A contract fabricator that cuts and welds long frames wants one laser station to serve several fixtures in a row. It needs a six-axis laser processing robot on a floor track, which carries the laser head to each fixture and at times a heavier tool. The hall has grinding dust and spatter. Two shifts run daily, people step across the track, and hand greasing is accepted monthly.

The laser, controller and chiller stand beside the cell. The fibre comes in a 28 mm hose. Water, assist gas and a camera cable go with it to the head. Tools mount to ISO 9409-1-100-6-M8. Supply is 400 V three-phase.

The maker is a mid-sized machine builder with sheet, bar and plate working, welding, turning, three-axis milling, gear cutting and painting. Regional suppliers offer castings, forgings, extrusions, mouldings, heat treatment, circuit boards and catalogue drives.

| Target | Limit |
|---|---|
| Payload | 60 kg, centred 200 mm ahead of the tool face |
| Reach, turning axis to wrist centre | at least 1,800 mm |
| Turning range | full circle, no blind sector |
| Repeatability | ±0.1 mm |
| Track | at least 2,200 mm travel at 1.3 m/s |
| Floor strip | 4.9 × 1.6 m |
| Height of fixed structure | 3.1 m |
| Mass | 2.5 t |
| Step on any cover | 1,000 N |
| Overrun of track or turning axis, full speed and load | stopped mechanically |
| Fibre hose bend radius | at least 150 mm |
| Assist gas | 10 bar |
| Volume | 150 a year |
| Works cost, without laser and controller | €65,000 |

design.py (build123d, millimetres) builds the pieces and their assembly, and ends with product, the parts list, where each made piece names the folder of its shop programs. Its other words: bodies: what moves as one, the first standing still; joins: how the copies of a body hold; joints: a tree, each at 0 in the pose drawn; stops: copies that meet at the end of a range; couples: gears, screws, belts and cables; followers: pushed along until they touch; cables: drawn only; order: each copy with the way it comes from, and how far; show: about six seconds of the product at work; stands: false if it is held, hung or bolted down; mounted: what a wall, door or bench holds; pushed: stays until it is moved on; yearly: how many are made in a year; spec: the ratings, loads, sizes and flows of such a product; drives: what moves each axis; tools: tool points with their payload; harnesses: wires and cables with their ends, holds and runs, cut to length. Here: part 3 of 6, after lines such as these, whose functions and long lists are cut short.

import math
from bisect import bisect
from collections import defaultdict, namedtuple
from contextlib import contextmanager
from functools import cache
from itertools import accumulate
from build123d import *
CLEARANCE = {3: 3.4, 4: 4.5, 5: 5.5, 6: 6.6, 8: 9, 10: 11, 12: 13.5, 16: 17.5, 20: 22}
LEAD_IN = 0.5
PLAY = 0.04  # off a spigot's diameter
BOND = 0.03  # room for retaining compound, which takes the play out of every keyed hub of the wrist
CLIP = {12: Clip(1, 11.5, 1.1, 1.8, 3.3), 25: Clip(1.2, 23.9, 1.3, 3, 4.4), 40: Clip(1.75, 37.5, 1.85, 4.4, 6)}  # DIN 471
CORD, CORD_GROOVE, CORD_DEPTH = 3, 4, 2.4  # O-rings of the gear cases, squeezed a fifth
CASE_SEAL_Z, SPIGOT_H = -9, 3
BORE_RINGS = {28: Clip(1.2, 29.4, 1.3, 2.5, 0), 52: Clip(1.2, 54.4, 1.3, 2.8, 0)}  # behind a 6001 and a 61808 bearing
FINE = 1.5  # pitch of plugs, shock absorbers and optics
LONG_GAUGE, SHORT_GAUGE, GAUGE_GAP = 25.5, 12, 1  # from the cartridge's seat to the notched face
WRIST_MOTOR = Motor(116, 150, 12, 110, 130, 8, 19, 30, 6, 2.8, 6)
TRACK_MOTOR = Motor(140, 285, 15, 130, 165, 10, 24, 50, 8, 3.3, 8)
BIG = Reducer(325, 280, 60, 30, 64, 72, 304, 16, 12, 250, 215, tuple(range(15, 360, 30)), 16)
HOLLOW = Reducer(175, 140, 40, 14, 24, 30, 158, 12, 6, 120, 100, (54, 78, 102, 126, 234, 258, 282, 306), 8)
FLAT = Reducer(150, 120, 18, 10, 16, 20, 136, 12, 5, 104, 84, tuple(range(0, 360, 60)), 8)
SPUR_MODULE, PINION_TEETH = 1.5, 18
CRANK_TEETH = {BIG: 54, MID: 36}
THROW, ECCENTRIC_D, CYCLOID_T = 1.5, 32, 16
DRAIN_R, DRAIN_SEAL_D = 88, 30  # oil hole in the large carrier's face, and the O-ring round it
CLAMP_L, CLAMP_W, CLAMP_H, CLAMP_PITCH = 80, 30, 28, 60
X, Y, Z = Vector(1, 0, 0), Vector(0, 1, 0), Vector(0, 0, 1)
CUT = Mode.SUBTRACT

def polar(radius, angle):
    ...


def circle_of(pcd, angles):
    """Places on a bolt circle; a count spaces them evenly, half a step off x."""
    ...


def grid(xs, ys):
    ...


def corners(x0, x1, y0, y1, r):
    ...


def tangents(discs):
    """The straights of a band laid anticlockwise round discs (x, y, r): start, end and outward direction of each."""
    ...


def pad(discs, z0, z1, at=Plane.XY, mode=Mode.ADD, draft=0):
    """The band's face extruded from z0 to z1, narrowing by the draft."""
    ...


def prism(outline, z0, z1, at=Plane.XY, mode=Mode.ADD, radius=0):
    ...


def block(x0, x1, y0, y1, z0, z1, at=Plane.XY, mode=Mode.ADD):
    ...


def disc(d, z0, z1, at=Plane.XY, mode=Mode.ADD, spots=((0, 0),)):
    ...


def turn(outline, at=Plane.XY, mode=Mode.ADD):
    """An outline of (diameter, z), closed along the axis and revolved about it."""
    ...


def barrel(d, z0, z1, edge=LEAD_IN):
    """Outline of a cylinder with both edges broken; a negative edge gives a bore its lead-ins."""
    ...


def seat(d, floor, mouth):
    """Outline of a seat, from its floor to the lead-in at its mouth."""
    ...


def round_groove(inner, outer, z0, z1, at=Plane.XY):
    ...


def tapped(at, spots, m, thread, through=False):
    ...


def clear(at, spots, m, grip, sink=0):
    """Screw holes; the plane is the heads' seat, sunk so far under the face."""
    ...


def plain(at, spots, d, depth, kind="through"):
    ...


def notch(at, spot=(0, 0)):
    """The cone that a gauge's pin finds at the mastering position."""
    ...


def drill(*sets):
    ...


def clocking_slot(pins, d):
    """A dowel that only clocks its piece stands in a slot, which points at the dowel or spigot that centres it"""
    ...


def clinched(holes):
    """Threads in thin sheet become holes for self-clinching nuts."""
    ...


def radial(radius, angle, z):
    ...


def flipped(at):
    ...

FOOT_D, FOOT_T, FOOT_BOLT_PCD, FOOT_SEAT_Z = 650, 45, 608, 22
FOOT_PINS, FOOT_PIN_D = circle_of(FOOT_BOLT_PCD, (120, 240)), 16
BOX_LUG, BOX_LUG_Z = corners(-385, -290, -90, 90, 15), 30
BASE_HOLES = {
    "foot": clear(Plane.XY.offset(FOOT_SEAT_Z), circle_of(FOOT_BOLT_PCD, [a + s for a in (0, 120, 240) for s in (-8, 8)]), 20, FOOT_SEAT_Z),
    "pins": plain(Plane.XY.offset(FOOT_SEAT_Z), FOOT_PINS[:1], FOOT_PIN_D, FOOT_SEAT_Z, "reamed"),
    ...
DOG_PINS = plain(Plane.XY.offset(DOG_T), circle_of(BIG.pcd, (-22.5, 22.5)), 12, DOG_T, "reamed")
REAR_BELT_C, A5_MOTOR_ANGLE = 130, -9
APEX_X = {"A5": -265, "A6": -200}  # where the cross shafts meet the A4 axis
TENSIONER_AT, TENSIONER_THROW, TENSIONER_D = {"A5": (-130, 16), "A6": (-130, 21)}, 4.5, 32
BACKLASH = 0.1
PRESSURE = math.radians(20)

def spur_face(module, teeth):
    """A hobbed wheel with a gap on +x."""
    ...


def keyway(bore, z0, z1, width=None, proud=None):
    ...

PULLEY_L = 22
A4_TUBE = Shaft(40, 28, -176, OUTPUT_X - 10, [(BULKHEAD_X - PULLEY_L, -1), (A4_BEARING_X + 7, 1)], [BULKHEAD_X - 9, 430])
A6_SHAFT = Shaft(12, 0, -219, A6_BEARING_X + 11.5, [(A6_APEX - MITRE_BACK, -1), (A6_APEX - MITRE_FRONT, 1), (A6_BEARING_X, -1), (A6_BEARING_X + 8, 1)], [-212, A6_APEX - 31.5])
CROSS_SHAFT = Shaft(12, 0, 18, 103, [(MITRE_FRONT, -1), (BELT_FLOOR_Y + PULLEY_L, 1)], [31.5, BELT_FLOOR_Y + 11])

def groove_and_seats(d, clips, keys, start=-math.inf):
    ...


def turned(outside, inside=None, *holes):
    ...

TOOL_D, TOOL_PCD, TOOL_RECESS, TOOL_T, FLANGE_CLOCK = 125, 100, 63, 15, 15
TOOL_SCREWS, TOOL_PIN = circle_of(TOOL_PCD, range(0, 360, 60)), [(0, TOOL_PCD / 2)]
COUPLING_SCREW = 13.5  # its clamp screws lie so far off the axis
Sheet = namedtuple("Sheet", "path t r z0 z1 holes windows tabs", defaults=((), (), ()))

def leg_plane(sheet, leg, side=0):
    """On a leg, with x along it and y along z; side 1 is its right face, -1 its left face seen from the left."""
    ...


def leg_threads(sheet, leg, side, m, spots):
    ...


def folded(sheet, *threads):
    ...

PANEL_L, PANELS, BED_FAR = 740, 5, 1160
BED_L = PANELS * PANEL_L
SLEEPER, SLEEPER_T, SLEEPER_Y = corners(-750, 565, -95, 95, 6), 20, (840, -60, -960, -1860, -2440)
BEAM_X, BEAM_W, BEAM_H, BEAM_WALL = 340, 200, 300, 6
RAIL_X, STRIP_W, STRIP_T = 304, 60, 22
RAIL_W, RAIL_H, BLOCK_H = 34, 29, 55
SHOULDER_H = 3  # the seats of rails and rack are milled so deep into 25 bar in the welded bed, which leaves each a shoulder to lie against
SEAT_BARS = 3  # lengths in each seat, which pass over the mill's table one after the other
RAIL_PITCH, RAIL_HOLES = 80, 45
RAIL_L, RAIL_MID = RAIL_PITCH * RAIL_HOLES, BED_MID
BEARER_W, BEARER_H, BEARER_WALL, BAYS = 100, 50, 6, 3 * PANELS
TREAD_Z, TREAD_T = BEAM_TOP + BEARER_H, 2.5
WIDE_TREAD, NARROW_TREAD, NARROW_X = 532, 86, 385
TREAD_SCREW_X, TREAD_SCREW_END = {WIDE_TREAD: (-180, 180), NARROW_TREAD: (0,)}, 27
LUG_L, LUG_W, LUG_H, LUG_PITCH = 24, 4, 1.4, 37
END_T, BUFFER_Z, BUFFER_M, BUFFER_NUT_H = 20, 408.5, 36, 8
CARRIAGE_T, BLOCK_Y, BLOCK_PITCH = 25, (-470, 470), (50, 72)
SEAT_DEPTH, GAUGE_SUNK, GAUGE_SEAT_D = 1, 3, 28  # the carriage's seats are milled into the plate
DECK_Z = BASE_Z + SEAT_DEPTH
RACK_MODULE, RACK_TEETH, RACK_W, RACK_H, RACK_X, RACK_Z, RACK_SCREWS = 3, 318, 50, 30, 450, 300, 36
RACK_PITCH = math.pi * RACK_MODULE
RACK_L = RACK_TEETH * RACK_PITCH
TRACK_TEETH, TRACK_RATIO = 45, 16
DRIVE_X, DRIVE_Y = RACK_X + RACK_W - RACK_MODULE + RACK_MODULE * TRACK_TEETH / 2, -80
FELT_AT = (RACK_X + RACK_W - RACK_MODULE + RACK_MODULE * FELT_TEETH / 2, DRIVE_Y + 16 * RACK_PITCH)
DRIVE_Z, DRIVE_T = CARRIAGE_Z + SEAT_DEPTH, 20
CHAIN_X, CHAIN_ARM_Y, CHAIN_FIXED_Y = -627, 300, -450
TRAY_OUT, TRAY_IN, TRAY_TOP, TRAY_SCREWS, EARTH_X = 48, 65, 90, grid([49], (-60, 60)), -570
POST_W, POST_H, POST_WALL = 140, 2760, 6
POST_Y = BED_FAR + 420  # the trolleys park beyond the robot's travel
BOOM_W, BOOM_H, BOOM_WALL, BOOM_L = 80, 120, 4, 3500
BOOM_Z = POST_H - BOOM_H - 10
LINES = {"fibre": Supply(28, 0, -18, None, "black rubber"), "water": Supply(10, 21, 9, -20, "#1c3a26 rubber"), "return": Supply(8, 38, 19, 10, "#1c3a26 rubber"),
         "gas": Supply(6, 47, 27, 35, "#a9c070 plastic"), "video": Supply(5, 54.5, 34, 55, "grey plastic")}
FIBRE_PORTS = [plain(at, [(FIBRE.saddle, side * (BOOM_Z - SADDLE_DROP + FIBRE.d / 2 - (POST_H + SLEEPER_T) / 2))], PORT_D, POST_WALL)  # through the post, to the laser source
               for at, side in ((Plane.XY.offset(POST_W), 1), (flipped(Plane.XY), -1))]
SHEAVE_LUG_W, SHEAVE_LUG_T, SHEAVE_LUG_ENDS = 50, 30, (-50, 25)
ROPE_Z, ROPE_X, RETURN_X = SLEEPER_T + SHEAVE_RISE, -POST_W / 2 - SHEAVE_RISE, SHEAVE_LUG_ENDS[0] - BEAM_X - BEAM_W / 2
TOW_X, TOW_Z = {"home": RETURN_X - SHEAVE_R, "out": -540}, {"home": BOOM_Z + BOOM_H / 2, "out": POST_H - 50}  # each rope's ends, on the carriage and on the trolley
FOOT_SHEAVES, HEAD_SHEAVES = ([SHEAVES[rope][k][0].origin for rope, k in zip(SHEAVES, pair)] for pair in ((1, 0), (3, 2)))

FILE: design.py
SLEEPER_HOLES = {"anchors": clear(Plane.XY.offset(SLEEPER_T), grid((-480, 535), (-60, 60)), 16, SLEEPER_T),
                 "levelling": tapped(Plane.XY.offset(SLEEPER_T), grid((-480, 535), [0]), 16, SLEEPER_T, True),
                 "stay": tapped(Plane.XY.offset(SLEEPER_T), grid([-728], (-36, 36)), 10, SLEEPER_T, True),
                 "earth": tapped(Plane.XY.offset(SLEEPER_T), [(EARTH_X, -20)], 5, 9),
                 "tray": tapped(Plane.XY.offset(SLEEPER_T), [(CHAIN_X + x, y) for x, y in TRAY_SCREWS], 6, SLEEPER_T, True)}


def make_sleeper():
    with BuildPart() as sleeper:
        pad(SLEEPER, 0, SLEEPER_T)
        drill(*SLEEPER_HOLES.values())
    return sleeper.part


def box_tube(w, h, wall, length, *holes):
    """Along y, centred, lying on z = 0."""
    with BuildPart() as tube:
        with BuildSketch(Plane.XZ):
            with Locations((0, h / 2)):
                RectangleRounded(w, h, 2 * wall)
                RectangleRounded(w - 2 * wall, h - 2 * wall, wall, mode=CUT)
        extrude(amount=length / 2, both=True)
        drill(*holes)
    return tube.part


BEAM_VENT = plain(flipped(Plane.XY), [(0, 0)], 8, BEAM_WALL)
BOOM_SCREWS = [(0, k * 560) for k in range(-3, 4)]
BOOM_HOLES = tapped(flipped(Plane.XY), BOOM_SCREWS, 6, BOOM_WALL, True)
POST_THREADS = tapped(Plane((-POST_W / 2, 0, POST_W / 2), Y, -X), [(at.Z - (POST_H + SLEEPER_T) / 2, at.Y - POST_Y) for at in HEAD_SHEAVES], 8, POST_WALL, True)


def bearer_holes(tread):
    return tapped(Plane.XY.offset(BEARER_H), grid((-TREAD_SCREW_END, TREAD_SCREW_END), TREAD_SCREW_X[tread]), 6, BEARER_WALL, True)


def make_bed_beam():
    return box_tube(BEAM_W, BEAM_H, BEAM_WALL, BED_L, BEAM_VENT)


def make_cross_bearer():
    return box_tube(BEARER_W, BEARER_H, BEARER_WALL, WIDE_TREAD - 4, bearer_holes(WIDE_TREAD))


def make_side_bearer():
    return box_tube(BEARER_W, BEARER_H, BEARER_WALL, NARROW_TREAD - 4, bearer_holes(NARROW_TREAD))


def make_post():
    return box_tube(POST_W, POST_W, POST_WALL, POST_H - SLEEPER_T, *FIBRE_PORTS, POST_THREADS)


def make_boom():
    return box_tube(BOOM_W, BOOM_H, BOOM_WALL, BOOM_L, BOOM_HOLES)


BOOM_FLANGE, BOOM_FLANGE_T = corners(-118, 118, -70, 70, 6), 15
BOOM_FLANGE_HOLES = clear(Plane.XY.offset(BOOM_FLANGE_T), grid((-95, 95), (-45, 45)), 16, BOOM_FLANGE_T)
ROPE_WAY = plain(Plane.XY.offset(BOOM_FLANGE_T), [(ROPE_X, 0)], 10, BOOM_FLANGE_T)


def make_boom_flange():
    with BuildPart() as flange:
        pad(BOOM_FLANGE, 0, BOOM_FLANGE_T)
        drill(BOOM_FLANGE_HOLES, ROPE_WAY)
    return flange.part


POST_FOOT = [(160, -160), (160, 160), (-160, 160), (-160, 45), (-535, 45), (-535, -75), (-160, -75), (-160, -160)]  # its tongue carries two sheaves
POST_FOOT_CORNER = 6
POST_FOOT_HOLES = (clear(Plane.XY.offset(SLEEPER_T), grid((-120, 120), (-120, 120)), 16, SLEEPER_T),
                   tapped(Plane.XY.offset(SLEEPER_T), [(at.X, at.Y - POST_Y) for at in FOOT_SHEAVES], 8, SLEEPER_T, True))
SHEAVE_LUG_THREAD = tapped(Plane.XY, [(0, 0)], 8, SHEAVE_LUG_T, True)


def make_post_foot():
    with BuildPart() as foot:
        prism(POST_FOOT, 0, SLEEPER_T, radius=POST_FOOT_CORNER)
        drill(*POST_FOOT_HOLES)
    return foot.part


def make_sheave_lug():
    with BuildPart() as lug:
        block(*SHEAVE_LUG_ENDS, -SHEAVE_LUG_W / 2, SHEAVE_LUG_W / 2, -SHEAVE_LUG_T, 0)
        drill(SHEAVE_LUG_THREAD)
    return lug.part


def row(count, pitch):
    return [(k - (count - 1) / 2) * pitch for k in range(count)]


STRIP_L = RAIL_L / SEAT_BARS - 2
STRIP_HOLES = tapped(Plane.XY.offset(STRIP_T), grid(row(RAIL_HOLES // SEAT_BARS, RAIL_PITCH), [0]), 8, STRIP_T, True)
RACK_HOLES = clear(Plane.XY.offset(RACK_H), grid(row(RACK_SCREWS, RACK_L / RACK_SCREWS), [16]), 8, RACK_H)
LEDGE_W, LEDGE_T, LEDGE_L, LEDGE_BACK = 50, STRIP_T, int(RACK_L / SEAT_BARS) - 2, RACK_X - BEAM_X - BEAM_W / 2
LEDGE_HOLES = tapped(Plane.XY.offset(LEDGE_T), grid(row(RACK_SCREWS // SEAT_BARS, RACK_L / RACK_SCREWS), [LEDGE_BACK + 16]), 8, LEDGE_T, True)


def make_rail_strip():
    with BuildPart() as strip:
        block(-STRIP_L / 2, STRIP_L / 2, -STRIP_W / 2, STRIP_W / 2, 0, STRIP_T)
        block(-STRIP_L / 2, STRIP_L / 2, RAIL_W / 2, STRIP_W / 2, STRIP_T, STRIP_T + SHOULDER_H)
        drill(STRIP_HOLES)
    return strip.part


def make_rack_ledge():
    with BuildPart() as ledge:
        block(-LEDGE_L / 2, LEDGE_L / 2, 0, LEDGE_W, 0, LEDGE_T)
        block(-LEDGE_L / 2, LEDGE_L / 2, 0, LEDGE_BACK, LEDGE_T, LEDGE_T + SHOULDER_H)
        drill(LEDGE_HOLES)
    return ledge.part


def make_rack():
    line, half, slope = RACK_W - RACK_MODULE, RACK_PITCH / 4 + BACKLASH / 2, math.tan(PRESSURE)
    with BuildSketch() as gap:
        Polygon(*[(s * (half + h * slope), line + h) for s, h in ((-1, -1.25 * RACK_MODULE), (1, -1.25 * RACK_MODULE), (1, RACK_MODULE + 1), (-1, RACK_MODULE + 1))], align=None)
        fillet(gap.vertices().group_by(Axis.Y)[0], 0.2 * RACK_MODULE)
    with BuildPart() as rack:
        with BuildSketch():
            Rectangle(RACK_L - 0.4, RACK_W, align=(Align.CENTER, Align.MIN))
            with GridLocations(RACK_PITCH, 0, RACK_TEETH + 1, 1):
                add(gap.sketch, mode=CUT)
        extrude(amount=RACK_H)
        drill(RACK_HOLES)
    return rack.part


END_PLATE = [(s * x, z) for s in (1, -1) for x, z in ((446, SLEEPER_T + 4), (446, TREAD_Z), (360, TREAD_Z), (350, 445), (258, 445), (248, TREAD_Z))[::s]]
END_HOLES = plain(Plane.XY.offset(END_T), grid((-RAIL_X, RAIL_X), [BUFFER_Z]), BUFFER_M + 0.5, END_T)


def make_end_plate():
    with BuildPart() as plate:
        prism(END_PLATE, 0, END_T, radius=8)
        drill(END_HOLES)
    return plate.part


def tread_holes(width):
    return clear(Plane.XY.offset(TREAD_T), grid(TREAD_SCREW_X[width], (TREAD_SCREW_END - PANEL_L / 2, PANEL_L / 2 - TREAD_SCREW_END)), 6, TREAD_T)


def tread_lugs(width):
    """Embossed lugs, crosswise in turn: x, y and angle."""
    lugs = [(x, y, 45 + 90 * ((i + j) % 2)) for i, x in enumerate(row(width // LUG_PITCH, LUG_PITCH)) for j, y in enumerate(row(PANEL_L // LUG_PITCH, LUG_PITCH))]
    return [lug for lug in lugs if min(math.dist(lug[:2], spot) for spot in tread_holes(width).spots) > 22]


def tread(width):
    with BuildPart() as lug:
        with BuildSketch():
            Rectangle(LUG_L + 2 * LUG_H, LUG_W + 2 * LUG_H)
        extrude(amount=LUG_H, taper=45)
    with BuildPart() as panel:
        block(-width / 2, width / 2, 0.5 - PANEL_L / 2, PANEL_L / 2 - 0.5, 0, TREAD_T)
        drill(tread_holes(width))
        for z, mode in ((TREAD_T, Mode.ADD), (0, CUT)):
            add([Pos(x, y, z) * Rot(0, 0, angle) * lug.part.solid() for x, y, angle in tread_lugs(width)], mode=mode, clean=False)
    return panel.part


def make_wide_tread():
    return tread(WIDE_TREAD)


def make_narrow_tread():
    return tread(NARROW_TREAD)


DRIVE_BAY = [(DRIVE_X + x, DRIVE_Y + y) for x, y in ((-42, -115), (-42, -87), (-94.5, -38), (-94.5, 38), (-42, 87), (-42, 125), (-22, 125), (-22, 175), (-94.5, 175))]
CARRIAGE = [(-370, -560), (370, -560), (370, DRIVE_BAY[0][1]), *DRIVE_BAY, (470, 380), (370, 380), (370, 560), (-370, 560)]
CARRIAGE_TOP, CARRIAGE_CORNER = Plane.XY.offset(CARRIAGE_T), 6
# The drive plate's screws have 2 of room each way; two jack screws push on its pins to set the backlash
DRIVE_SCREWS = grid([452], [DRIVE_Y + y for y in (-84, -28, 28, 84)]) + grid([480], (DRIVE_Y - 76, DRIVE_Y + 76))
JACK_PINS, JACK_Z = grid([-64], (-95, 95)), 7
BLOCK_SCREWS = grid(row(3, BLOCK_PITCH[1] / 2), row(2, BLOCK_PITCH[0]))
# The dispenser feeds a progressive distributor, which shares the grease out to the four guide blocks and the rack
OILER_AT, OILER_W, OILER_L, OILER_H, OILER_SCREWS = (345, 235), 110, 130, 80, grid([0], (-74, 74))
DIVIDER_AT, DIVIDER_W, DIVIDER_L, DIVIDER_H, DIVIDER_SCREWS = (385, -120), 80, 44, 45, [(-12.5, -12), (12.5, 12)]
GREASE_Z, CLIP_REACH = 12, 9
# Grease lines: the clips, and the elbow over a guide block or the felt pinion, each as x, y and heading
GREASE_LINES = {"near left": [(310, -260, -135), (150, -370, 180), (-150, -370, 180), (-RAIL_X, BLOCK_Y[0], -90)],
                "near right": [(348, -290, -108), (RAIL_X, BLOCK_Y[0], -90)],
                "far left": [(420, 110, 90), (420, 280, 90), (280, 360, 165), (100, 470, 180), (-120, 470, 180), (-RAIL_X, BLOCK_Y[1], 180)],
                "far right": [(445, 150, 90), (445, 300, 90), (RAIL_X, BLOCK_Y[1], 120)],
                "rack": [(*FELT_AT, 20)]}
GREASE_CLIPS = {name: [Pos(x, y) * Rot(0, 0, heading) for x, y, heading in line[:-1]] for name, line in GREASE_LINES.items()}
TRACK_GAUGE, REFERENCE_Y = Plane((NARROW_X, 60, CARRIAGE_T)), BED_FAR - PANEL_L - TREAD_SCREW_END
CARRIAGE_HOLES = {"blocks": clear(CARRIAGE_TOP, [(x + u, y + v) for x, y in grid((-RAIL_X, RAIL_X), BLOCK_Y) for v, u in BLOCK_SCREWS], 8, CARRIAGE_T),
                  "drive": clear(CARRIAGE_TOP, DRIVE_SCREWS, 12, CARRIAGE_T)._replace(d=16),
                  "jack pins": plain(CARRIAGE_TOP, [(DRIVE_X + x, DRIVE_Y + y) for x, y in JACK_PINS], 13, CARRIAGE_T),
                  "jacks": tapped(Plane((DRIVE_BAY[0][0], DRIVE_Y, JACK_Z), Y, X), [(y, 0) for _, y in JACK_PINS], 6, 17, True),
                  "grease": tapped(CARRIAGE_TOP, [line[-1][:2] for line in GREASE_LINES.values()], 8, CARRIAGE_T, True),
                  "clips": tapped(CARRIAGE_TOP, [tuple((clip * Pos(0, CLIP_REACH)).position)[:2] for clips in GREASE_CLIPS.values() for clip in clips], 4, 8),
                  "gauge": tapped(TRACK_GAUGE, [(0, 0)], 8, CARRIAGE_T, True),
                  "base": tapped(CARRIAGE_TOP, [(y, -x) for x, y in BASE_HOLES["foot"].spots], 20, CARRIAGE_T, True),
                  "pins": plain(CARRIAGE_TOP, [(y, -x) for x, y in FOOT_PINS], FOOT_PIN_D, CARRIAGE_T, "reamed"),
                  "chain arm": tapped(CARRIAGE_TOP, grid([-345], (CHAIN_ARM_Y - 22, CHAIN_ARM_Y + 22)), 8, 16),
                  "oiler": tapped(Plane((*OILER_AT, CARRIAGE_T)), OILER_SCREWS, 6, 14),
                  "distributor": tapped(Plane((*DIVIDER_AT, CARRIAGE_T)), DIVIDER_SCREWS, 5, 12)}
FOOT_SEAT, LUG_SEAT = (500, FOOT_D + 6), [(y, -x, r + 3) for x, y, r in BOX_LUG]
UNDER_SEATS = [corners(x - 40, x + 40, y - 60, y + 60, 10) for x, y in grid((-RAIL_X, RAIL_X), BLOCK_Y)] + [corners(DRIVE_X - 136, DRIVE_X - 26, DRIVE_Y - 126, DRIVE_Y + 112, 10)]


def make_carriage():
    with BuildPart() as carriage:
        prism(CARRIAGE, 0, CARRIAGE_T, radius=CARRIAGE_CORNER)
        round_groove(*FOOT_SEAT, -SEAT_DEPTH, 0, CARRIAGE_TOP)
        pad(LUG_SEAT, -SEAT_DEPTH, 0, CARRIAGE_TOP, CUT)
        disc(GAUGE_SEAT_D, -GAUGE_SUNK, 0, TRACK_GAUGE, CUT)
        for outline in UNDER_SEATS:
            pad(outline, 0, SEAT_DEPTH, mode=CUT)
        drill(*CARRIAGE_HOLES.values())
    return carriage.part


REFERENCE_H = DECK_Z - GAUGE_SUNK - LONG_GAUGE - TREAD_Z - TREAD_T
REFERENCE_PIN = [(4.8, -10), (6, -9.4), (6, -2), (4.6, -2), (4.6, 0)] + barrel(12, 0, REFERENCE_H)
REFERENCE_HOLES = notch(Plane.XY.offset(REFERENCE_H)), plain(radial(6, 0, 9), [(0, 0)], 4, 12)  # the cross hole takes a tommy bar


def make_reference_pin():
    return turned(REFERENCE_PIN, None, *REFERENCE_HOLES)


# Track drive, about the pinion's axis
DRIVE_PLATE, GEARBOX_SPIGOT, GEARBOX_SCREWS = [(-130, -105), (60, -105), (90, -75), (90, 75), (60, 105), (-130, 105)], 110, circle_of(160, (0, 90, 180, 270))
GUARD_TAB_X = -35
DRIVE_HOLES = {"carriage": tapped(Plane.XY, [(x - DRIVE_X, y - DRIVE_Y) for x, y in DRIVE_SCREWS], 12, DRIVE_T, True),
               "pins": plain(Plane.XY, JACK_PINS, 8, DRIVE_T, "reamed"),
               "gearbox": tapped(Plane.XY, GEARBOX_SCREWS, 10, DRIVE_T, True),
               **{f"guard {s}": tapped(Plane((GUARD_TAB_X, s * 105, -DRIVE_T / 2), X, Y * s), [(-9, 0), (9, 0)], 6, 10) for s in (1, -1)}}
GUARD = Sheet([(-100, -106), (62, -106), (92, -76), (92, 76), (62, 106), (-100, 106)], 2, 2, -192, -DRIVE_T,
              [(leg, s + u, -DRIVE_T / 2, CLEARANCE[6]) for leg, s in ((0, 100 + GUARD_TAB_X), (4, 62 - GUARD_TAB_X)) for u in (-9, 9)],
              [(0, -1, 42, -122, -48), (4, 120, 163, -122, -48)], [(leg, s - 18, s + 18, -DRIVE_T, -1) for leg, s in ((0, 100 + GUARD_TAB_X), (4, 62 - GUARD_TAB_X))])
TRACK_PINION_L, TRACK_SHAFT, TRACK_KEY = 48, 40, (12, 3.3)
TRACK_PINION_Z = RACK_Z + 1
TRACK_PINION = ([(RACK_MODULE * (TRACK_TEETH + 2), z) for z in (0, RACK_H)] + [(70, RACK_H)] + barrel(70, 0, TRACK_PINION_L, 1)[2:], barrel(TRACK_SHAFT, 0, TRACK_PINION_L, -LEAD_IN))


def make_drive_plate():
    with BuildPart() as plate:
        prism(DRIVE_PLATE, -DRIVE_T, 0, radius=10)
        turn(seat(GEARBOX_SPIGOT, -DRIVE_T, 0), mode=CUT)
        drill(*DRIVE_HOLES.values())
    return plate.part


def make_track_pinion():
    with BuildPart() as pinion:
        extrude(spur_face(RACK_MODULE, TRACK_TEETH), RACK_H, dir=Z)
        turn(TRACK_PINION[0][2:])
        turn(TRACK_PINION[1], mode=CUT)
        keyway(TRACK_SHAFT, 0, TRACK_PINION_L, *TRACK_KEY)
    return pinion.part


def make_pinion_guard():
    return folded(GUARD)

# Cable channel, in the track's cross-section: x across, y up, z toward the near end
CHANNEL_TOP, CHANNEL_T, CHANNEL_X, CHANNEL_Y, CHANNEL_SCREW_X = 360, 3, (-692.5, -500), (-1560, 255), (-645, -600)
CHANNEL_RAIL_W, CHANNEL_RAIL_H, CHANNEL_L = 80, 60, CHANNEL_Y[1] - CHANNEL_Y[0]
STAY_T, STAY_HALF, STAY_X, STAY_Y, TRAY_Y = 10, 60, -685.5, (*SLEEPER_Y[1:3], -1230), SLEEPER_Y[2:4]
CHANNEL = Sheet([*((x, CHANNEL_TOP - CHANNEL_T / 2) for x in CHANNEL_X[::-1]), (CHANNEL_X[0], CHANNEL_TOP - 60)], CHANNEL_T, 3, -CHANNEL_Y[1], -CHANNEL_Y[0],
                [(0, CHANNEL_X[1] - x, -y, CLEARANCE[6]) for x, y in grid(CHANNEL_SCREW_X, STAY_Y)])
STAY = Sheet([*((x, SLEEPER_T + STAY_T / 2) for x in (-748, STAY_X)), *((x, CHANNEL_TOP - CHANNEL_T - STAY_T / 2) for x in (STAY_X, CHANNEL_X[1] - CHANNEL_RAIL_W))], STAY_T, 12, -STAY_HALF, STAY_HALF)
STAY_THREADS = leg_threads(STAY, 2, -1, 6, [(x - STAY_X, 0) for x in CHANNEL_SCREW_X])
STAY_HOLES = clear(leg_plane(STAY, 0, -1), [(x - STAY.path[0][0], y) for x, y in SLEEPER_HOLES["stay"].spots], 10, STAY_T)
OUTRIGGER = corners(-750, BEAM_W / 2 - BEAM_X, -STAY_HALF, STAY_HALF, 6)  # under the last stay, where there is no sleeper
TRAY = Sheet([(CHAIN_X + side * x, z) for side, x in ((-1, TRAY_OUT), (1, TRAY_IN)) for z in (SLEEPER_T + 1.5, TRAY_TOP)[::side]], 3, 4, 380, 1960,
             [(1, TRAY_OUT + s, -y - v, CLEARANCE[6]) for s, v in TRAY_SCREWS for y in TRAY_Y])
TRAY_THREADS = clinched(leg_threads(TRAY, 1, -1, 6, grid([TRAY_OUT + s for s in row(2, CLAMP_PITCH)], [-CHAIN_FIXED_Y])))
CHAIN_R = 125  # 9 diameters of the thickest cable
CHAIN_ARM_X, CHAIN_ARM_Z, TIE_Y, TIE_Z = -452, SLEEPER_T + TRAY.t + 2 * CHAIN_R, 240, 363
TIE_S = DECK_Z + 3 - TIE_Z
CHAIN_ARM = Sheet([(-322, DECK_Z + 3), (CHAIN_ARM_X, DECK_Z + 3), (CHAIN_ARM_X, CHAIN_ARM_Z - 3), (CHAIN_X - 45, CHAIN_ARM_Z - 3)], 6, 8, -40, 40, [(0, 23, z, CLEARANCE[8]) for z in (-22, 22)],
                  [(1, TIE_S - 6, TIE_S + 6, z - TIE_Y - 4, z - TIE_Y + 4) for z in (-16, 16)], [(1, TIE_S - 40, TIE_S + 18, -TIE_Y - 32, -40)])
CHAIN_ARM_THREADS = leg_threads(CHAIN_ARM, 2, 1, 6, grid([CHAIN_ARM_X - CHAIN_X + s * CLAMP_PITCH / 2 for s in (1, -1)], [0]))
CHAIN_SCREW_X, CHAIN_SCREW_Y = (-22, 22), 29  # from each clamp
CHAIN_ENDS = [clinched(leg_threads(TRAY, 1, -1, 6, [(TRAY_OUT + x, CHAIN_SCREW_Y - CHAIN_FIXED_Y) for x in CHAIN_SCREW_X])),
              leg_threads(CHAIN_ARM, 2, 1, 6, [(CHAIN_ARM_X - CHAIN_X + x, CHAIN_SCREW_Y) for x in CHAIN_SCREW_X])]


def make_channel_cover():
    return folded(CHANNEL)


def make_channel_rail():
    return box_tube(CHANNEL_RAIL_W, CHANNEL_RAIL_H, CHANNEL_T, CHANNEL_L)


def make_channel_stay():
    return folded(STAY, STAY_THREADS, STAY_HOLES)


def make_outrigger():
    with BuildPart() as outrigger:
        pad(OUTRIGGER, 0, SLEEPER_T)
        drill(SLEEPER_HOLES["stay"])
    return outrigger.part


def make_cable_tray():
    return folded(TRAY, TRAY_THREADS, CHAIN_ENDS[0])


def make_cable_arm():
    return folded(CHAIN_ARM, CHAIN_ARM_THREADS, CHAIN_ENDS[1])


TOW_T, TOW_CORNER = 8, 3
TOW_ARM = [(-550, ROPE_Z - 12), (-508, ROPE_Z - 12), (-470, CHAIN_ARM_Z - CHAIN_ARM.t), (-550, CHAIN_ARM_Z - CHAIN_ARM.t)]
TOW_ARM_HOLES = clear(Plane.XY.offset(TOW_T), grid(TOW_X.values(), [ROPE_Z]), 6, TOW_T)
TOW_BRACKET = [(25, -75), (25, -45), (-45, -45), (-45, 92), (-134, 92), (-134, 28), (-67, 28), (-67, -75)]
TOW_SCREWS, BALANCER_EYE = grid((-14, 14), [-62]), (-120, 40)
TOW_BRACKET_HOLES = {"trolley": clear(Plane.XY.offset(TOW_T), TOW_SCREWS, 6, TOW_T), "balancer": tapped(Plane.XY.offset(TOW_T), [BALANCER_EYE], 6, TOW_T, True),
                     "ropes": clear(Plane.XY.offset(TOW_T), [(ROPE_X, z - BOOM_Z) for z in TOW_Z.values()], 6, TOW_T)}


def make_tow_arm():
    with BuildPart() as arm:
        prism(TOW_ARM, 0, TOW_T, radius=TOW_CORNER)
        drill(TOW_ARM_HOLES)
    return arm.part


def make_tow_bracket():
    with BuildPart() as bracket:
        prism(TOW_BRACKET, 0, TOW_T, radius=TOW_CORNER)
        drill(*TOW_BRACKET_HOLES.values())
    return bracket.part


# ---------------------------------------------------------------- laser head

# The bracket's tongue carries the body down to its foot, and stands back from the A6 gauge
BRACKET_T, BRACKET_SPIGOT, BRACKET_SEAT_D, TONGUE_Z = 30, 5, 122, 8
# The body stands on the beam's axis, with z = 0 on the A6 axis
HEAD_L, HEAD_W, HEAD_FOOT, HEAD_WAIST, HEAD_TOP, HEAD_EDGE, BEAM_BORE = 80, 76, -115, -38, 54, 3, 25
HEAD_CUBE = corners(-HEAD_L / 2, HEAD_L / 2, -HEAD_W / 2, HEAD_W / 2, 10)
HEAD_BARREL = [(0, 0, 33), (8 - HEAD_L / 2, 23, 8), (8 - HEAD_L / 2, -23, 8)]
HEAD_BRACKET = [(0, 0, TOOL_D / 2), (-20, HEAD_FOOT + 8, 8), (20, HEAD_FOOT + 8, 8)]
TONGUE_RELIEF = [(HEAD_FOOT + 18, 12, 10), (HEAD_FOOT + 18, -12, 10), (-66, -12, 10)]
HEAD_SCREWS = {80: grid((-22, 22), [-20]), 70: grid((-18, 18), [-70])}  # by their length
BRACKET_SLOT, BRACKET_SLOT_DEPTH = clocking_slot([(0, 0), *TOOL_PIN], 8), 16
BRACKET_HOLES = {"flange": clear(Plane.XY.offset(17), TOOL_SCREWS, 8, 17, BRACKET_T - 17),
                 "head": tapped(Plane.XY.offset(BRACKET_T), sum(HEAD_SCREWS.values(), []), 6, 14)}
HEAD_SCREW_HOLES = {length: clear(Plane((length - 12 - HEAD_L / 2, 0, 0), Y, X), spots, 6, length - 12, HEAD_L + 12 - length) for length, spots in HEAD_SCREWS.items()}
INLET_Z, INLET_Y, INLET_TILT = 20, 108, 27
MIRROR_W, MIRROR_L = 56, 98
MIRROR_BLOCK = corners(-MIRROR_W / 2, MIRROR_W / 2, -MIRROR_W / 2, MIRROR_W / 2, 8)
OPTIC_SCREWS, OPTIC_FLANGE_T = circle_of(40, (60, 180, 300)), 5  # they clock both folding optics
MIRROR_JACKS = circle_of(40, (0, 120, 240))  # set screws, which tilt the mirror to centre the beam and are its seat; the O-ring only keeps dust out
SPLITTER_SEAT = Plane((0, -HEAD_W / 2, INLET_Z), -Z, -Y)
MIRROR_SCREWS = circle_of(58, 4)
INLET = Plane((0, HEAD_W / 2, INLET_Z), (-math.cos(math.radians(INLET_TILT)), 0, math.sin(math.radians(INLET_TILT))), Y)
HEAD_HOLES = {"mirror": tapped(INLET, MIRROR_SCREWS, 4, 10), "splitter": tapped(SPLITTER_SEAT, OPTIC_SCREWS, 3, 8),
              **{way: plain(at, [(0, 0)], BEAM_BORE, HEAD_W / 2 - 6) for way, at in (("beam", INLET), ("mount", SPLITTER_SEAT))}}
MIRROR_Z = INLET_Y - HEAD_W / 2
MIRROR_HOLES = clear(Plane.XY.offset(52), MIRROR_SCREWS, 4, 52, MIRROR_L - 52)
MIRROR_THREADS = tapped(Plane.XY.offset(MIRROR_L), OPTIC_SCREWS, 3, 10)
COLLIMATOR_L = 112
# A bracket on the mirror block clamps the supply lines behind the collimator, so that no pull or twist reaches connectors and elbows
LINE_BRACKET_SEAT, LINE_BRACKET_T = Plane((0, -MIRROR_W / 2, MIRROR_Z), X, -Y), 8
LINE_CLAMP_X, LINE_CLAMP_W, LINE_CLAMP_ENDS, LINE_CLAMP_SCREWS, LINE_PINCH = MIRROR_W / 2 + COLLIMATOR_L + 22, 20, (-26, 68), (-20, 62), 0.3
ROPE_EYE = (LINE_CLAMP_X + 18, 56)
LINE_BRACKET = [(-24, -26), (20, -26), (70, 14), *((LINE_CLAMP_X + x, y) for x, y in ((-16, 14), (-16, -26), (10, -26), (10, 30), (28, 46), (28, 68), (-20, 68))), (-24, 24)]  # cranked round the A6 gauge's sweep
LINE_BRACKET_CORNER = 4
LINE_BRACKET_THREADS = tapped(LINE_BRACKET_SEAT, grid((-8, 8), (-18, 16)), 6, 10)
LINE_BRACKET_HOLES = {"block": clear(Plane.XY.offset(LINE_BRACKET_T), LINE_BRACKET_THREADS.spots, 6, LINE_BRACKET_T), "rope": plain(Plane.XY.offset(LINE_BRACKET_T), [ROPE_EYE], 8, LINE_BRACKET_T),
                      "clamp": tapped(Plane.XY.offset(LINE_BRACKET_T), grid([LINE_CLAMP_X], LINE_CLAMP_SCREWS), 5, LINE_BRACKET_T, True)}
LINE_CLAMP_HOLES = clear(Plane.XY.offset(MIRROR_W / 2), grid([0], LINE_CLAMP_SCREWS), 5, MIRROR_W / 2)
LENS_TUBE_L, HOLDER_L, NOZZLE_L, NOZZLE_M, NOZZLE_DROP = 105, 58, 38, 16, 9  # the nozzle screws 2 in or out and is locked, which sets the focus
LENS_Z, LENS_EDGE = 15, 4  # its flat face, over the holder's collar; through the slide, 120 of back focus ends 1.5 beyond the tip
# The cover slide is the wall of the gas room. A screwed ring clamps it on a ledge, over an O-ring 22 x 2: it bears 7 MPa at the rated pressure
GAS_BAR, SLIDE_D, SLIDE_T, SLIDE_Z, SLIDE_SEAL_D, SLIDE_SEAL = 10, 30, 5, 1, 26, 1.6
SLIDE_RING_M, SLIDE_RING_H, SLIDE_RING_BORE = 36, 7, 22
# mouth, thread, its depth, the core hole's depth
HEAD_PORTS = [(flipped(Plane.XY.offset(HEAD_FOOT)), 36, 13, 18), (Plane.XY.offset(HEAD_TOP), 32, 12, HEAD_TOP - INLET_Z + 15)]
MIRROR_PORT = (Plane((MIRROR_W / 2, 0, MIRROR_Z), Z, X), 24, 11, MIRROR_W / 2)


def port(at, d, threaded, deep):
    turn([(d, 0), (d, -threaded), (d - FINE, -threaded), (d - FINE, -deep)], at, CUT)


def stud(d, length):
    """A fine-threaded spigot standing on z = 0, with its relief."""
    return [(d - 2.5, 0), (d - 2.5, 3), (d, 3), (d, length - 1), (d - 2, length)]


LENS_TUBE = (barrel(64, -LENS_TUBE_L, 0, 1) + stud(36, 12),
             [(d, z - LENS_TUBE_L) for d, z in ((54, 0), (54, LENS_Z), (50.1, LENS_Z), (50.1, LENS_Z + LENS_EDGE), (45, LENS_Z + LENS_EDGE), (45, 23), (BEAM_BORE, 23))] + [(BEAM_BORE, 12)])
NOZZLE_HOLDER = ([(22, -HOLDER_L), (34, -38), (34, -28), (46, -25), (46, -4)] + barrel(58, -4, 0, 1) + stud(54, 10) + [(49.5, 10), (49.5, LENS_Z - 0.4)],
                 [(NOZZLE_M, -HOLDER_L), (NOZZLE_M, 12 - HOLDER_L), (NOZZLE_M - FINE, 12 - HOLDER_L), (NOZZLE_M - FINE, -30), (18.5, -30), (18.5, SLIDE_Z - SLIDE_SEAL),
                  (SLIDE_SEAL_D, SLIDE_Z - SLIDE_SEAL), (SLIDE_SEAL_D, SLIDE_Z), (SLIDE_D + 0.1, SLIDE_Z), (SLIDE_D + 0.1, SLIDE_Z + 1.5), (SLIDE_RING_M, SLIDE_Z + 1.5), (SLIDE_RING_M, LENS_Z - 0.4)])
SLIDE_RING = barrel(SLIDE_RING_M, 0, SLIDE_RING_H, 1), [(SLIDE_RING_BORE, 0), (SLIDE_RING_BORE, SLIDE_RING_H)]
SLIDE_RING_HOLES = plain(Plane.XY.offset(SLIDE_RING_H), circle_of(28, (0, 180)), 2.5, 3, "blind")  # for a pin spanner
GAS_PORT = tapped(radial(22, -90, -15), [(0, 0)], 5, 7)._replace(depth=14, sink=1.5)
NOZZLE = ([(4.5, -NOZZLE_L), (NOZZLE_M, -8), (NOZZLE_M, 0)] + stud(NOZZLE_M, 17), [(2.5, -NOZZLE_L), (2.5, 7 - NOZZLE_L), (4.5, 7 - NOZZLE_L), (4.5, -20), (7, -20), (7, -8), (10, -8), (10, 17)])


def make_head_bracket():
    with BuildPart() as bracket:
        pad(HEAD_BRACKET, TONGUE_Z, BRACKET_T)
        pad(TONGUE_RELIEF, -TOOL_D / 2, TOOL_D / 2, Plane.YZ, CUT)
        turn(barrel(TOOL_RECESS - PLAY, -BRACKET_SPIGOT, 0)[:2] + [(TOOL_RECESS - PLAY, 0), (BRACKET_SEAT_D, 0), (BRACKET_SEAT_D, TONGUE_Z)])
        pad(BRACKET_SLOT, 0, BRACKET_SLOT_DEPTH, mode=CUT)
        drill(*BRACKET_HOLES.values())
    return bracket.part


def make_head_body():
    with BuildPart() as head:
        pad(HEAD_CUBE, HEAD_WAIST, HEAD_TOP)
        chamfer(head.edges().group_by(Axis.Z)[-1], HEAD_EDGE)
        pad(HEAD_BARREL, HEAD_FOOT, HEAD_WAIST)
        disc(BEAM_BORE, HEAD_FOOT, HEAD_TOP, mode=CUT)
        for end in HEAD_PORTS:
            port(*end)
        drill(*HEAD_SCREW_HOLES.values(), *HEAD_HOLES.values())
    return head.part


def make_mirror_block():
    with BuildPart() as mirror_block:
        pad(MIRROR_BLOCK, 0, MIRROR_L)
        chamfer(mirror_block.edges().group_by(Axis.Z)[-1], 2)
        turn(seat(BEAM_BORE, 0, MIRROR_L), mode=CUT)
        port(*MIRROR_PORT)
        drill(MIRROR_HOLES, MIRROR_THREADS, LINE_BRACKET_THREADS)
    return mirror_block.part


def make_line_bracket():
    with BuildPart() as bracket:
        prism(LINE_BRACKET, 0, LINE_BRACKET_T, radius=LINE_BRACKET_CORNER)
        drill(*LINE_BRACKET_HOLES.values())
    return bracket.part


def make_line_clamp_half():
    with BuildPart() as half:
        block(-LINE_CLAMP_W / 2, LINE_CLAMP_W / 2, *LINE_CLAMP_ENDS, 0, MIRROR_W / 2)
        for supply in LINES.values():
            disc(supply.d - LINE_PINCH, -LINE_CLAMP_W, LINE_CLAMP_W, Plane.YZ, CUT, [(supply.clamp, 0)])
        drill(LINE_CLAMP_HOLES)
    return half.part


def make_lens_tube():
    return turned(*LENS_TUBE)


def make_nozzle_holder():
    return turned(*NOZZLE_HOLDER, GAS_PORT)


def make_slide_ring():
    return turned(*SLIDE_RING, SLIDE_RING_HOLES)


def make_nozzle():
    return turned(*NOZZLE)


# ---------------------------------------------------------------- bought units

def motor_rooms(m):
    """Ends of the winding's room, and of the room for brake and resolver."""
    return [round(-m.length * f) for f in (0.12, 0.58, 0.64, 0.95)]


def socket_spots(m):
    """Power and resolver socket, on the +x flat."""
    return [(m.side / 2, s * round(0.11 * m.side), round(-m.length * f)) for s, f in ((-1, 0.52), (1, 0.72))]


def motor_screws(m):
    return clear(flipped(Plane.XY.offset(-m.flange)), circle_of(m.pcd, 4), m.m, m.flange)


def make_o_ring(bore, cord):
    with BuildPart() as seal:
        Torus((bore + cord) / 2, cord / 2)
    return seal.part


def make_motor_case(m):
    front, wall, behind, rear = motor_rooms(m)
    cap = round(-0.82 * m.length)
    with BuildPart() as case:
        pad(corners(-m.side / 2, m.side / 2, -m.side / 2, m.side / 2, round(m.side / 10)), -m.flange, 0)
        with BuildSketch(Plane.XY.offset(cap)) as fins:
            RegularPolygon(m.side / 2, 8, major_radius=False, rotation=22.5)
            fillet(fins.vertices(), 8)
        extrude(amount=-cap - m.flange)
        with BuildSketch(Plane.XY.offset(cap)):
            RegularPolygon(0.46 * m.side, 8, major_radius=False, rotation=22.5)
        extrude(amount=-m.length - cap)
        chamfer(case.edges().group_by(Axis.Z)[0], 5)
        disc(9, -m.length, 4 - m.length, mode=CUT, spots=circle_of(0.72 * m.side, 4))
        turn(barrel(30, -m.length - 9, 2 - m.length, 2))  # cap over the shaft's end
        turn(barrel(m.spigot - PLAY, -1, SPIGOT_H))
        turn([(0.62 * m.side, rear), (0.62 * m.side, behind), (m.shaft + 0.06, behind), (m.shaft + 0.06, wall), (0.8 * m.side, wall), (0.8 * m.side, front), (m.shaft + 0.06, front), (m.shaft + 0.06, 3)], mode=CUT)
        for spot in socket_spots(m):
            disc(16, -7, 0, Plane(spot, Z, X), CUT)
        drill(motor_screws(m))
    return case.part


def ring(outer, inner, z0, z1):
    with BuildPart() as part:
        disc(outer, z0, z1)
        disc(inner, z0, z1, mode=CUT)
    return part.part


def make_motor_stator(m):
    front, wall, *_ = motor_rooms(m)
    return ring(0.8 * m.side, 0.45 * m.side + 1.5, wall + 6, front - 6)


def make_motor_brake(m):
    *_, behind, rear = motor_rooms(m)
    return ring(0.62 * m.side, m.shaft + 1, behind + 0.55 * (rear - behind), behind)


def make_motor_resolver(m):
    rear = motor_rooms(m)[3]
    return ring(52, m.shaft + 1, rear, rear + 16)


def make_motor_rotor(m):
    front, wall, _, rear = motor_rooms(m)
    with BuildPart() as rotor:
        turn([(m.shaft, rear + 2), (m.shaft, wall + 0.1), (m.shaft + 8, wall + 0.1), (m.shaft + 8, wall + 8), (0.45 * m.side, wall + 8), (0.45 * m.side, front - 8), (m.shaft + 8, front - 8),
              (m.shaft + 8, front - 0.1), (m.shaft, front - 0.1), (m.shaft, m.shaft_l - 1), (m.shaft - 2, m.shaft_l)])
        with BuildSketch(Plane((0, 0, m.shaft_l / 2), Z, X)):
            SlotOverall(m.shaft_l - 12, m.key)
        extrude(amount=m.shaft / 2 + m.key_proud - 0.3)
        disc(m.centre_m, m.shaft_l - 18, m.shaft_l, mode=CUT)
    return rotor.part


SOCKET_RISE, SOCKET_REACH = 22, 24


def make_angled_socket(d):
    with BuildPart() as socket:
        turn([(16, -6), (16, 0)] + barrel(d, 0, SOCKET_RISE + d / 2 + 1, 2))
        disc(d - 3, 0, SOCKET_REACH, Plane((0, 0, SOCKET_RISE), Y, X))
    return socket.part


def case_screws(g):
    return clear(Plane.XY.offset(g.flange), circle_of(g.pcd, g.count), g.m, g.flange)


def races(g, play):
    """The carrier's outside: its sealed rim and the seats of the two main bearings."""
    waist = g.face - round(g.face / 12)
    return [(d + play, z) for d, z in ((g.face, -g.depth), (g.face, -0.7 * g.depth), (waist, -0.4 * g.depth), (waist, 0.4 * g.top), (g.face, 0.7 * g.top), (g.face, g.out - LEAD_IN), (g.face - 1, g.out))]


def make_reducer_case(g):
    with BuildPart() as case:
        turn(barrel(g.body - PLAY, -g.depth, g.top, 1))
        turn(barrel(g.d, 0, g.flange))
        turn(races(g, PLAY), mode=CUT)
        round_groove(g.body - 2 * CORD_DEPTH, g.body, CASE_SEAL_Z - CORD_GROOVE / 2, CASE_SEAL_Z + CORD_GROOVE / 2)
        drill(case_screws(g))
        if g == BIG:
            disc(DOG_PINS.d, 0, g.flange, mode=CUT, spots=DOG_PINS.spots)
    return case.part


def crank_offset(g):
    return SPUR_MODULE * (PINION_TEETH + CRANK_TEETH[g]) / 2


def journal(d, z0, z1, play=0.0):
    """A shaft inside a unit, with the collar that its bearings hold."""
    a, b = z0 + (z1 - z0) / 3 - play, z1 - (z1 - z0) / 3 + play
    return [(d + play, z0), (d + play, a), (d + 8 + play, a), (d + 8 + play, b), (d + play, b), (d + play, z1)]


INPUT_D = {HOLLOW: (56, A4_TUBE.d), FLAT: (24, CROSS_SHAFT.d)}


def carrier_posts(g):
    return round(g.face / 5), circle_of(round(0.56 * g.face), (90, 270))


def make_reducer_carrier(g):
    with BuildPart() as carrier:
        turn(races(g, -PLAY))
        disc(g.out_m, g.out - 2 * g.out_m, g.out, mode=CUT, spots=circle_of(g.out_pcd, g.out_angles))
        if g in CRANK_TEETH:
            turn([(54, -g.depth), (54, 6 - g.depth), (36, 15 - g.depth), (36, g.out - 1.5)], mode=CUT)
            cranks, (post_d, posts) = circle_of(2 * crank_offset(g), (0, 180)), carrier_posts(g)
            disc(g.face, -CYCLOID_T - PLAY, CYCLOID_T + PLAY, mode=CUT)
            disc(post_d, -CYCLOID_T - 1, CYCLOID_T + 1, spots=posts)
            disc(24.06, -g.depth, g.out - 20, mode=CUT, spots=cranks)
            disc(SPUR_MODULE * (CRANK_TEETH[g] + 2) + 2, g.out - 20, g.out - 1.5, mode=CUT, spots=cranks)
            if g == BIG:
                disc(10, g.out - 2, g.out, mode=CUT, spots=[(DRAIN_R, 0)])
        else:
            outer, bore = INPUT_D[g]
            turn(journal(outer, -g.depth, g.out - 5, 0.06) + [(bore + 1, g.out - 5), (bore + 1, g.out)] * (g == HOLLOW) + seat(outer + 0.06, 0, g.out)[1:] * (g == FLAT), mode=CUT)
            disc(g.face - 2.9, -g.depth, 0.5 - 0.8 * g.depth, mode=CUT)  # the flexspline's cup
    return carrier.part


def make_reducer_crank(g):
    with BuildPart() as crank:
        disc(24, -g.depth, g.out - 3)
        disc(ECCENTRIC_D + 6, -1, 1)
        for side in (1, -1):
            disc(ECCENTRIC_D, 0, side * CYCLOID_T, spots=[(side * THROW, 0)])
        extrude(Plane.XY.offset(g.out - 19).rotated((0, 0, 180 / CRANK_TEETH[g])) * spur_face(SPUR_MODULE, CRANK_TEETH[g]), 14, dir=Z)
    return crank.part


def make_reducer_disc(g):
    post_d, posts = carrier_posts(g)
    with BuildPart() as cycloid:
        with BuildSketch():
            Circle(min(d for d, _ in races(g, -1)) / 2 - THROW)
            Circle(20, mode=CUT)
            with Locations(*posts):
                Circle(post_d / 2 + THROW + 0.5, mode=CUT)
            with PolarLocations(crank_offset(g), 2):
                Circle(ECCENTRIC_D / 2 + 0.03, mode=CUT)
        extrude(amount=(CYCLOID_T - 1) / 2 - PLAY, both=True)
    return cycloid.part


def make_reducer_input(g):
    outer, bore = INPUT_D[g]
    with BuildPart() as part:
        turn(journal(outer, -g.depth, g.out - 5))
        disc(g.face - 3, -g.depth, -0.8 * g.depth)  # wave generator
        disc(outer + 1, g.out - 6, g.out, mode=CUT)
        disc(bore + 0.03, -g.depth, g.out, mode=CUT)
        keyway(bore, -g.depth, g.out)
    return part.part


GEARBOX_H, GEARBOX_FLANGE = 165, 14
GEARBOX_HOLES = clear(Plane.XY.offset(GEARBOX_FLANGE), GEARBOX_SCREWS, 10, GEARBOX_FLANGE)


def make_gearbox_case():
    with BuildPart() as case:
        turn(barrel(GEARBOX_SPIGOT - PLAY, -DRIVE_T, 1) + [(118, 1), (118, 70), (124, 72), (124, 112), (108, 118), (108, 130)])
        turn(barrel(178, 0, GEARBOX_FLANGE, 1))
        pad(corners(-70, 70, -70, 70, 14), 130, GEARBOX_H)
        turn(journal(50, -DRIVE_T, 70, 0.06) + journal(40, 70, 150, 0.06) + [(40.06, GEARBOX_H - 4), (TRACK_MOTOR.spigot, GEARBOX_H - 4), (TRACK_MOTOR.spigot, GEARBOX_H)], mode=CUT)
        disc(TRACK_MOTOR.m, GEARBOX_H - 20, GEARBOX_H, mode=CUT, spots=circle_of(TRACK_MOTOR.pcd, 4))
        drill(GEARBOX_HOLES)
    return case.part


def make_gearbox_output():
    foot = TRACK_PINION_Z - DRIVE_Z
    with BuildPart() as output:
        turn(barrel(TRACK_SHAFT, foot - 6, 0)[:2] + [(TRACK_SHAFT, foot + TRACK_PINION_L), (50, foot + TRACK_PINION_L)] + journal(50, -DRIVE_T, 70)[1:5] + [(50, 69.5)])
        with BuildSketch(Plane((0, 0, foot + TRACK_PINION_L / 2), Z, X)):
            SlotOverall(40, TRACK_KEY[0])
        extrude(amount=TRACK_SHAFT / 2 + 3)
        groove_and_seats(TRACK_SHAFT, [(foot, -1)], [])
    return output.part


def make_gearbox_sun():
    with BuildPart() as sun:
        turn(journal(40, 70, 150) + [(40, GEARBOX_H - 5)])
        disc(TRACK_MOTOR.shaft, GEARBOX_H - 52, GEARBOX_H, mode=CUT)
        keyway(TRACK_MOTOR.shaft, GEARBOX_H - 52, GEARBOX_H, TRACK_MOTOR.key, TRACK_MOTOR.key_proud)
    return sun.part


COUPLING_L = 40


def make_coupling():
    with BuildPart() as coupling:
        turn(barrel(38, 0, COUPLING_L, 1))
        turn([(WRIST_MOTOR.shaft, 0), (WRIST_MOTOR.shaft, 25), (8, 25), (8, 26), (A6_SHAFT.d, 26), (A6_SHAFT.d, COUPLING_L)], mode=CUT)
        keyway(WRIST_MOTOR.shaft, 0, 25, WRIST_MOTOR.key, WRIST_MOTOR.key_proud)
        keyway(A6_SHAFT.d, 26, COUPLING_L)
        disc(6, 8, 20, Plane.YZ, CUT, grid([-COUPLING_SCREW], (4, COUPLING_L - 4)))
    return coupling.part


# HTD 5M
BELT_PITCH, BELT_W, BELT_BACK, BELT_LAND, BELT_MIDDLE = 5, 15, 1.17, 0.57, 12
BELT_TOOTH = [(-1.5, 0), (-1.3, 1.1), (-0.6, 1.9), (0.6, 1.9), (1.3, 1.1), (1.5, 0)]


def make_pulley(teeth, bore, flanged=True, collar=0):
    tip = teeth * BELT_PITCH / math.pi - 2 * BELT_LAND - 0.04
    with BuildPart() as part:
        with BuildSketch(Plane.XY.offset(3.5)):
            Circle(tip / 2)
            with PolarLocations(tip / 2, teeth, 90 + 180 / teeth):
                SlotOverall(4.4, 3.25, mode=CUT)
        extrude(amount=17)
        disc(round(tip + (5 if flanged else -6)), 2, 3.5)
        disc(round(tip + (5 if flanged else -6)), PULLEY_L - 1.5, PULLEY_L)
        disc(bore + (4 if bore > 12 else 4.5), -collar, 2)
        disc(bore + BOND, -collar, PULLEY_L, mode=CUT)
        keyway(bore, -collar, PULLEY_L)
    return part.part


def belt_line(teeth, span, roller=None, out=0.0):
    """The pitch line, or a line so far outside it, clockwise round like pulleys at the origin and at x = span. A roller presses its lower run inward."""
    pitch_r = teeth * BELT_PITCH / math.tau
    wheels = [(0, 0, pitch_r + out), *([(*roller, out - TENSIONER_D / 2 - BELT_BACK)] if roller else []), (span, 0, pitch_r + out)]
    runs, edges = tangents(wheels), []
    for k in range(len(wheels) - 1, -1, -1):
        straight = Edge.make_line(*runs[k][1::-1])
        edges += [straight, Edge.make_tangent_arc(runs[k][0], straight % 1, runs[k - 1][1])]
    return edges


def make_belt(teeth, span, roller=None):
    edges = belt_line(teeth, span, roller)
    starts = [0, *accumulate(edge.length for edge in edges)]

    def point(s, out):
        k = bisect(starts, s) - 1
        share = (s - starts[k]) / edges[k].length
        return edges[k] @ share + Z.cross(edges[k] % share) * out

    inside = [point((k + 0.5) * BELT_PITCH + u, -BELT_LAND - depth) for k in range(round(starts[-1] / BELT_PITCH)) for u, depth in BELT_TOOTH]
    with BuildPart() as part:
        extrude(Face(Wire(belt_line(teeth, span, roller, BELT_BACK)), [Wire.make_polygon(inside)]), BELT_W / 2, dir=Z, both=True)
    return part.part


def belt_length(teeth, span, roller=None):
    """A belt with a roller is one tooth longer than taut: without the roller it goes on slack."""
    return 2 * span + (teeth + bool(roller)) * BELT_PITCH


def wrist_belt(axis, angle):
    """Teeth, span and the roller's place, with the eccentric turned so far from its slackest."""
    (x, y), (u, v) = TENSIONER_AT[axis], polar(TENSIONER_THROW, 90 + angle)
    return 30, -APEX_X[axis], (-x - u, -y - v)


@cache
def tensioner_angle(axis):
    """Where the belt is taut: near half throw, with over 1.5 of belt length left each way."""
    angles = [k / 10 for k in range(1800)]
    return angles[bisect(angles, belt_length(*wrist_belt(axis, 0)), key=lambda a: sum(edge.length for edge in belt_line(*wrist_belt(axis, a))))]


BELTS = {"rear": (40, REAR_BELT_C), **{axis: wrist_belt(axis, tensioner_angle(axis)) for axis in APEX_X}}
TENSIONER_H = 21


def make_tensioner_hub():
    top = Plane.XY.offset(TENSIONER_H)
    return turned([(17, 0), (17, 9), (20, 9), (20, 15), (17, 15), (17, TENSIONER_H)], None, clear(top, [(0, -TENSIONER_THROW)], 5, TENSIONER_H),
                  plain(top, grid((-4, 4), [4]), 2.5, 4, "blind"))  # for a pin spanner


def make_tensioner_roller():
    return turned(barrel(TENSIONER_D, 4, 20), [(17.06, 4), (17.06, 8.97), (20.06, 8.97), (20.06, 15.03), (17.06, 15.03), (17.06, 20)])


BEARINGS = {"6001": (12, 28, 8), "6005": (25, 47, 12), "61808": (40, 52, 7), "61816": (80, 100, 10)}
RACE = 0.32  # the inner ring's share of the section
NEEDLES = {"HK1210": (12, 16, 10), "HK2512": (25, 32, 12)}


def ball_track(size, z0, play):
    """The inner ring's outside, with the groove for its balls."""
    bore, outer, width = BEARINGS[size]
    land, groove = (bore + share * (outer - bore) + 2 * play for share in (RACE, 0.2))
    return [(land, z0), (land, 0.3 * width + play), (groove, 0.3 * width + play), (groove, 0.7 * width - play), (land, 0.7 * width - play), (land, width - z0)]


def make_inner_ring(size):
    bore, _, width = BEARINGS[size]
    return turned(ball_track(size, 0, 0), [(bore, 0), (bore, width)])


def make_outer_ring(size):
    bore, outer, width = BEARINGS[size]
    lip = bore + 0.72 * (outer - bore)
    return turned([(outer, 0), (outer, width)], [(lip, 0), (lip, 0.3), *ball_track(size, 0.3, 0.03), (lip, width - 0.3), (lip, width)])


def make_needle_bearing(size):
    bore, outer, width = NEEDLES[size]
    return ring(outer, bore + 0.04, 0, width)


def make_circlip(d):
    c = CLIP[d]
    with BuildPart() as clip:
        with BuildSketch():
            Circle(c.groove / 2 + c.width * 0.8)
            with Locations((-c.groove / 2 - c.lug / 2 + 0.5, 0)):
                RectangleRounded(c.lug + 1, 2.8 * c.lug, 1)
                Rectangle(3 * c.lug, c.lug, mode=CUT)
            Circle(c.groove / 2, mode=CUT)
        extrude(amount=c.t)
    return clip.part


def make_spiral_ring():
    with BuildPart() as spiral:
        with BuildSketch():
            Circle(22)
            Circle(CLIP[40].groove / 2, mode=CUT)
            Rectangle(25, 2, align=(Align.MAX, Align.CENTER), mode=CUT)
        extrude(amount=CLIP[40].t)
    return spiral.part


def make_bore_ring(d):
    c = BORE_RINGS[d]
    with BuildPart() as spiral:
        add(ring(c.groove, c.groove - 2 * c.width, 0, c.t))
        block(0, d, -d / 10, d / 10, 0, c.t, mode=CUT)
    return spiral.part


SHAFT_SEALS = {"12x16": (12, 16, 3), "12x24": (12, 24, 7), "30x40": (30, 40, 7)}


def make_shaft_seal(size):
    """Its lip looks toward +z."""
    bore, outer, width = SHAFT_SEALS[size]
    return turned(barrel(outer, 0, width, 0.3), [(bore + 1, 0), (bore + 1, 0.4 * width), (bore - 0.2, 0.7 * width), (bore + 1.5, width)])


END_CAP_H, BONDED_SEAL_T = 4, 1
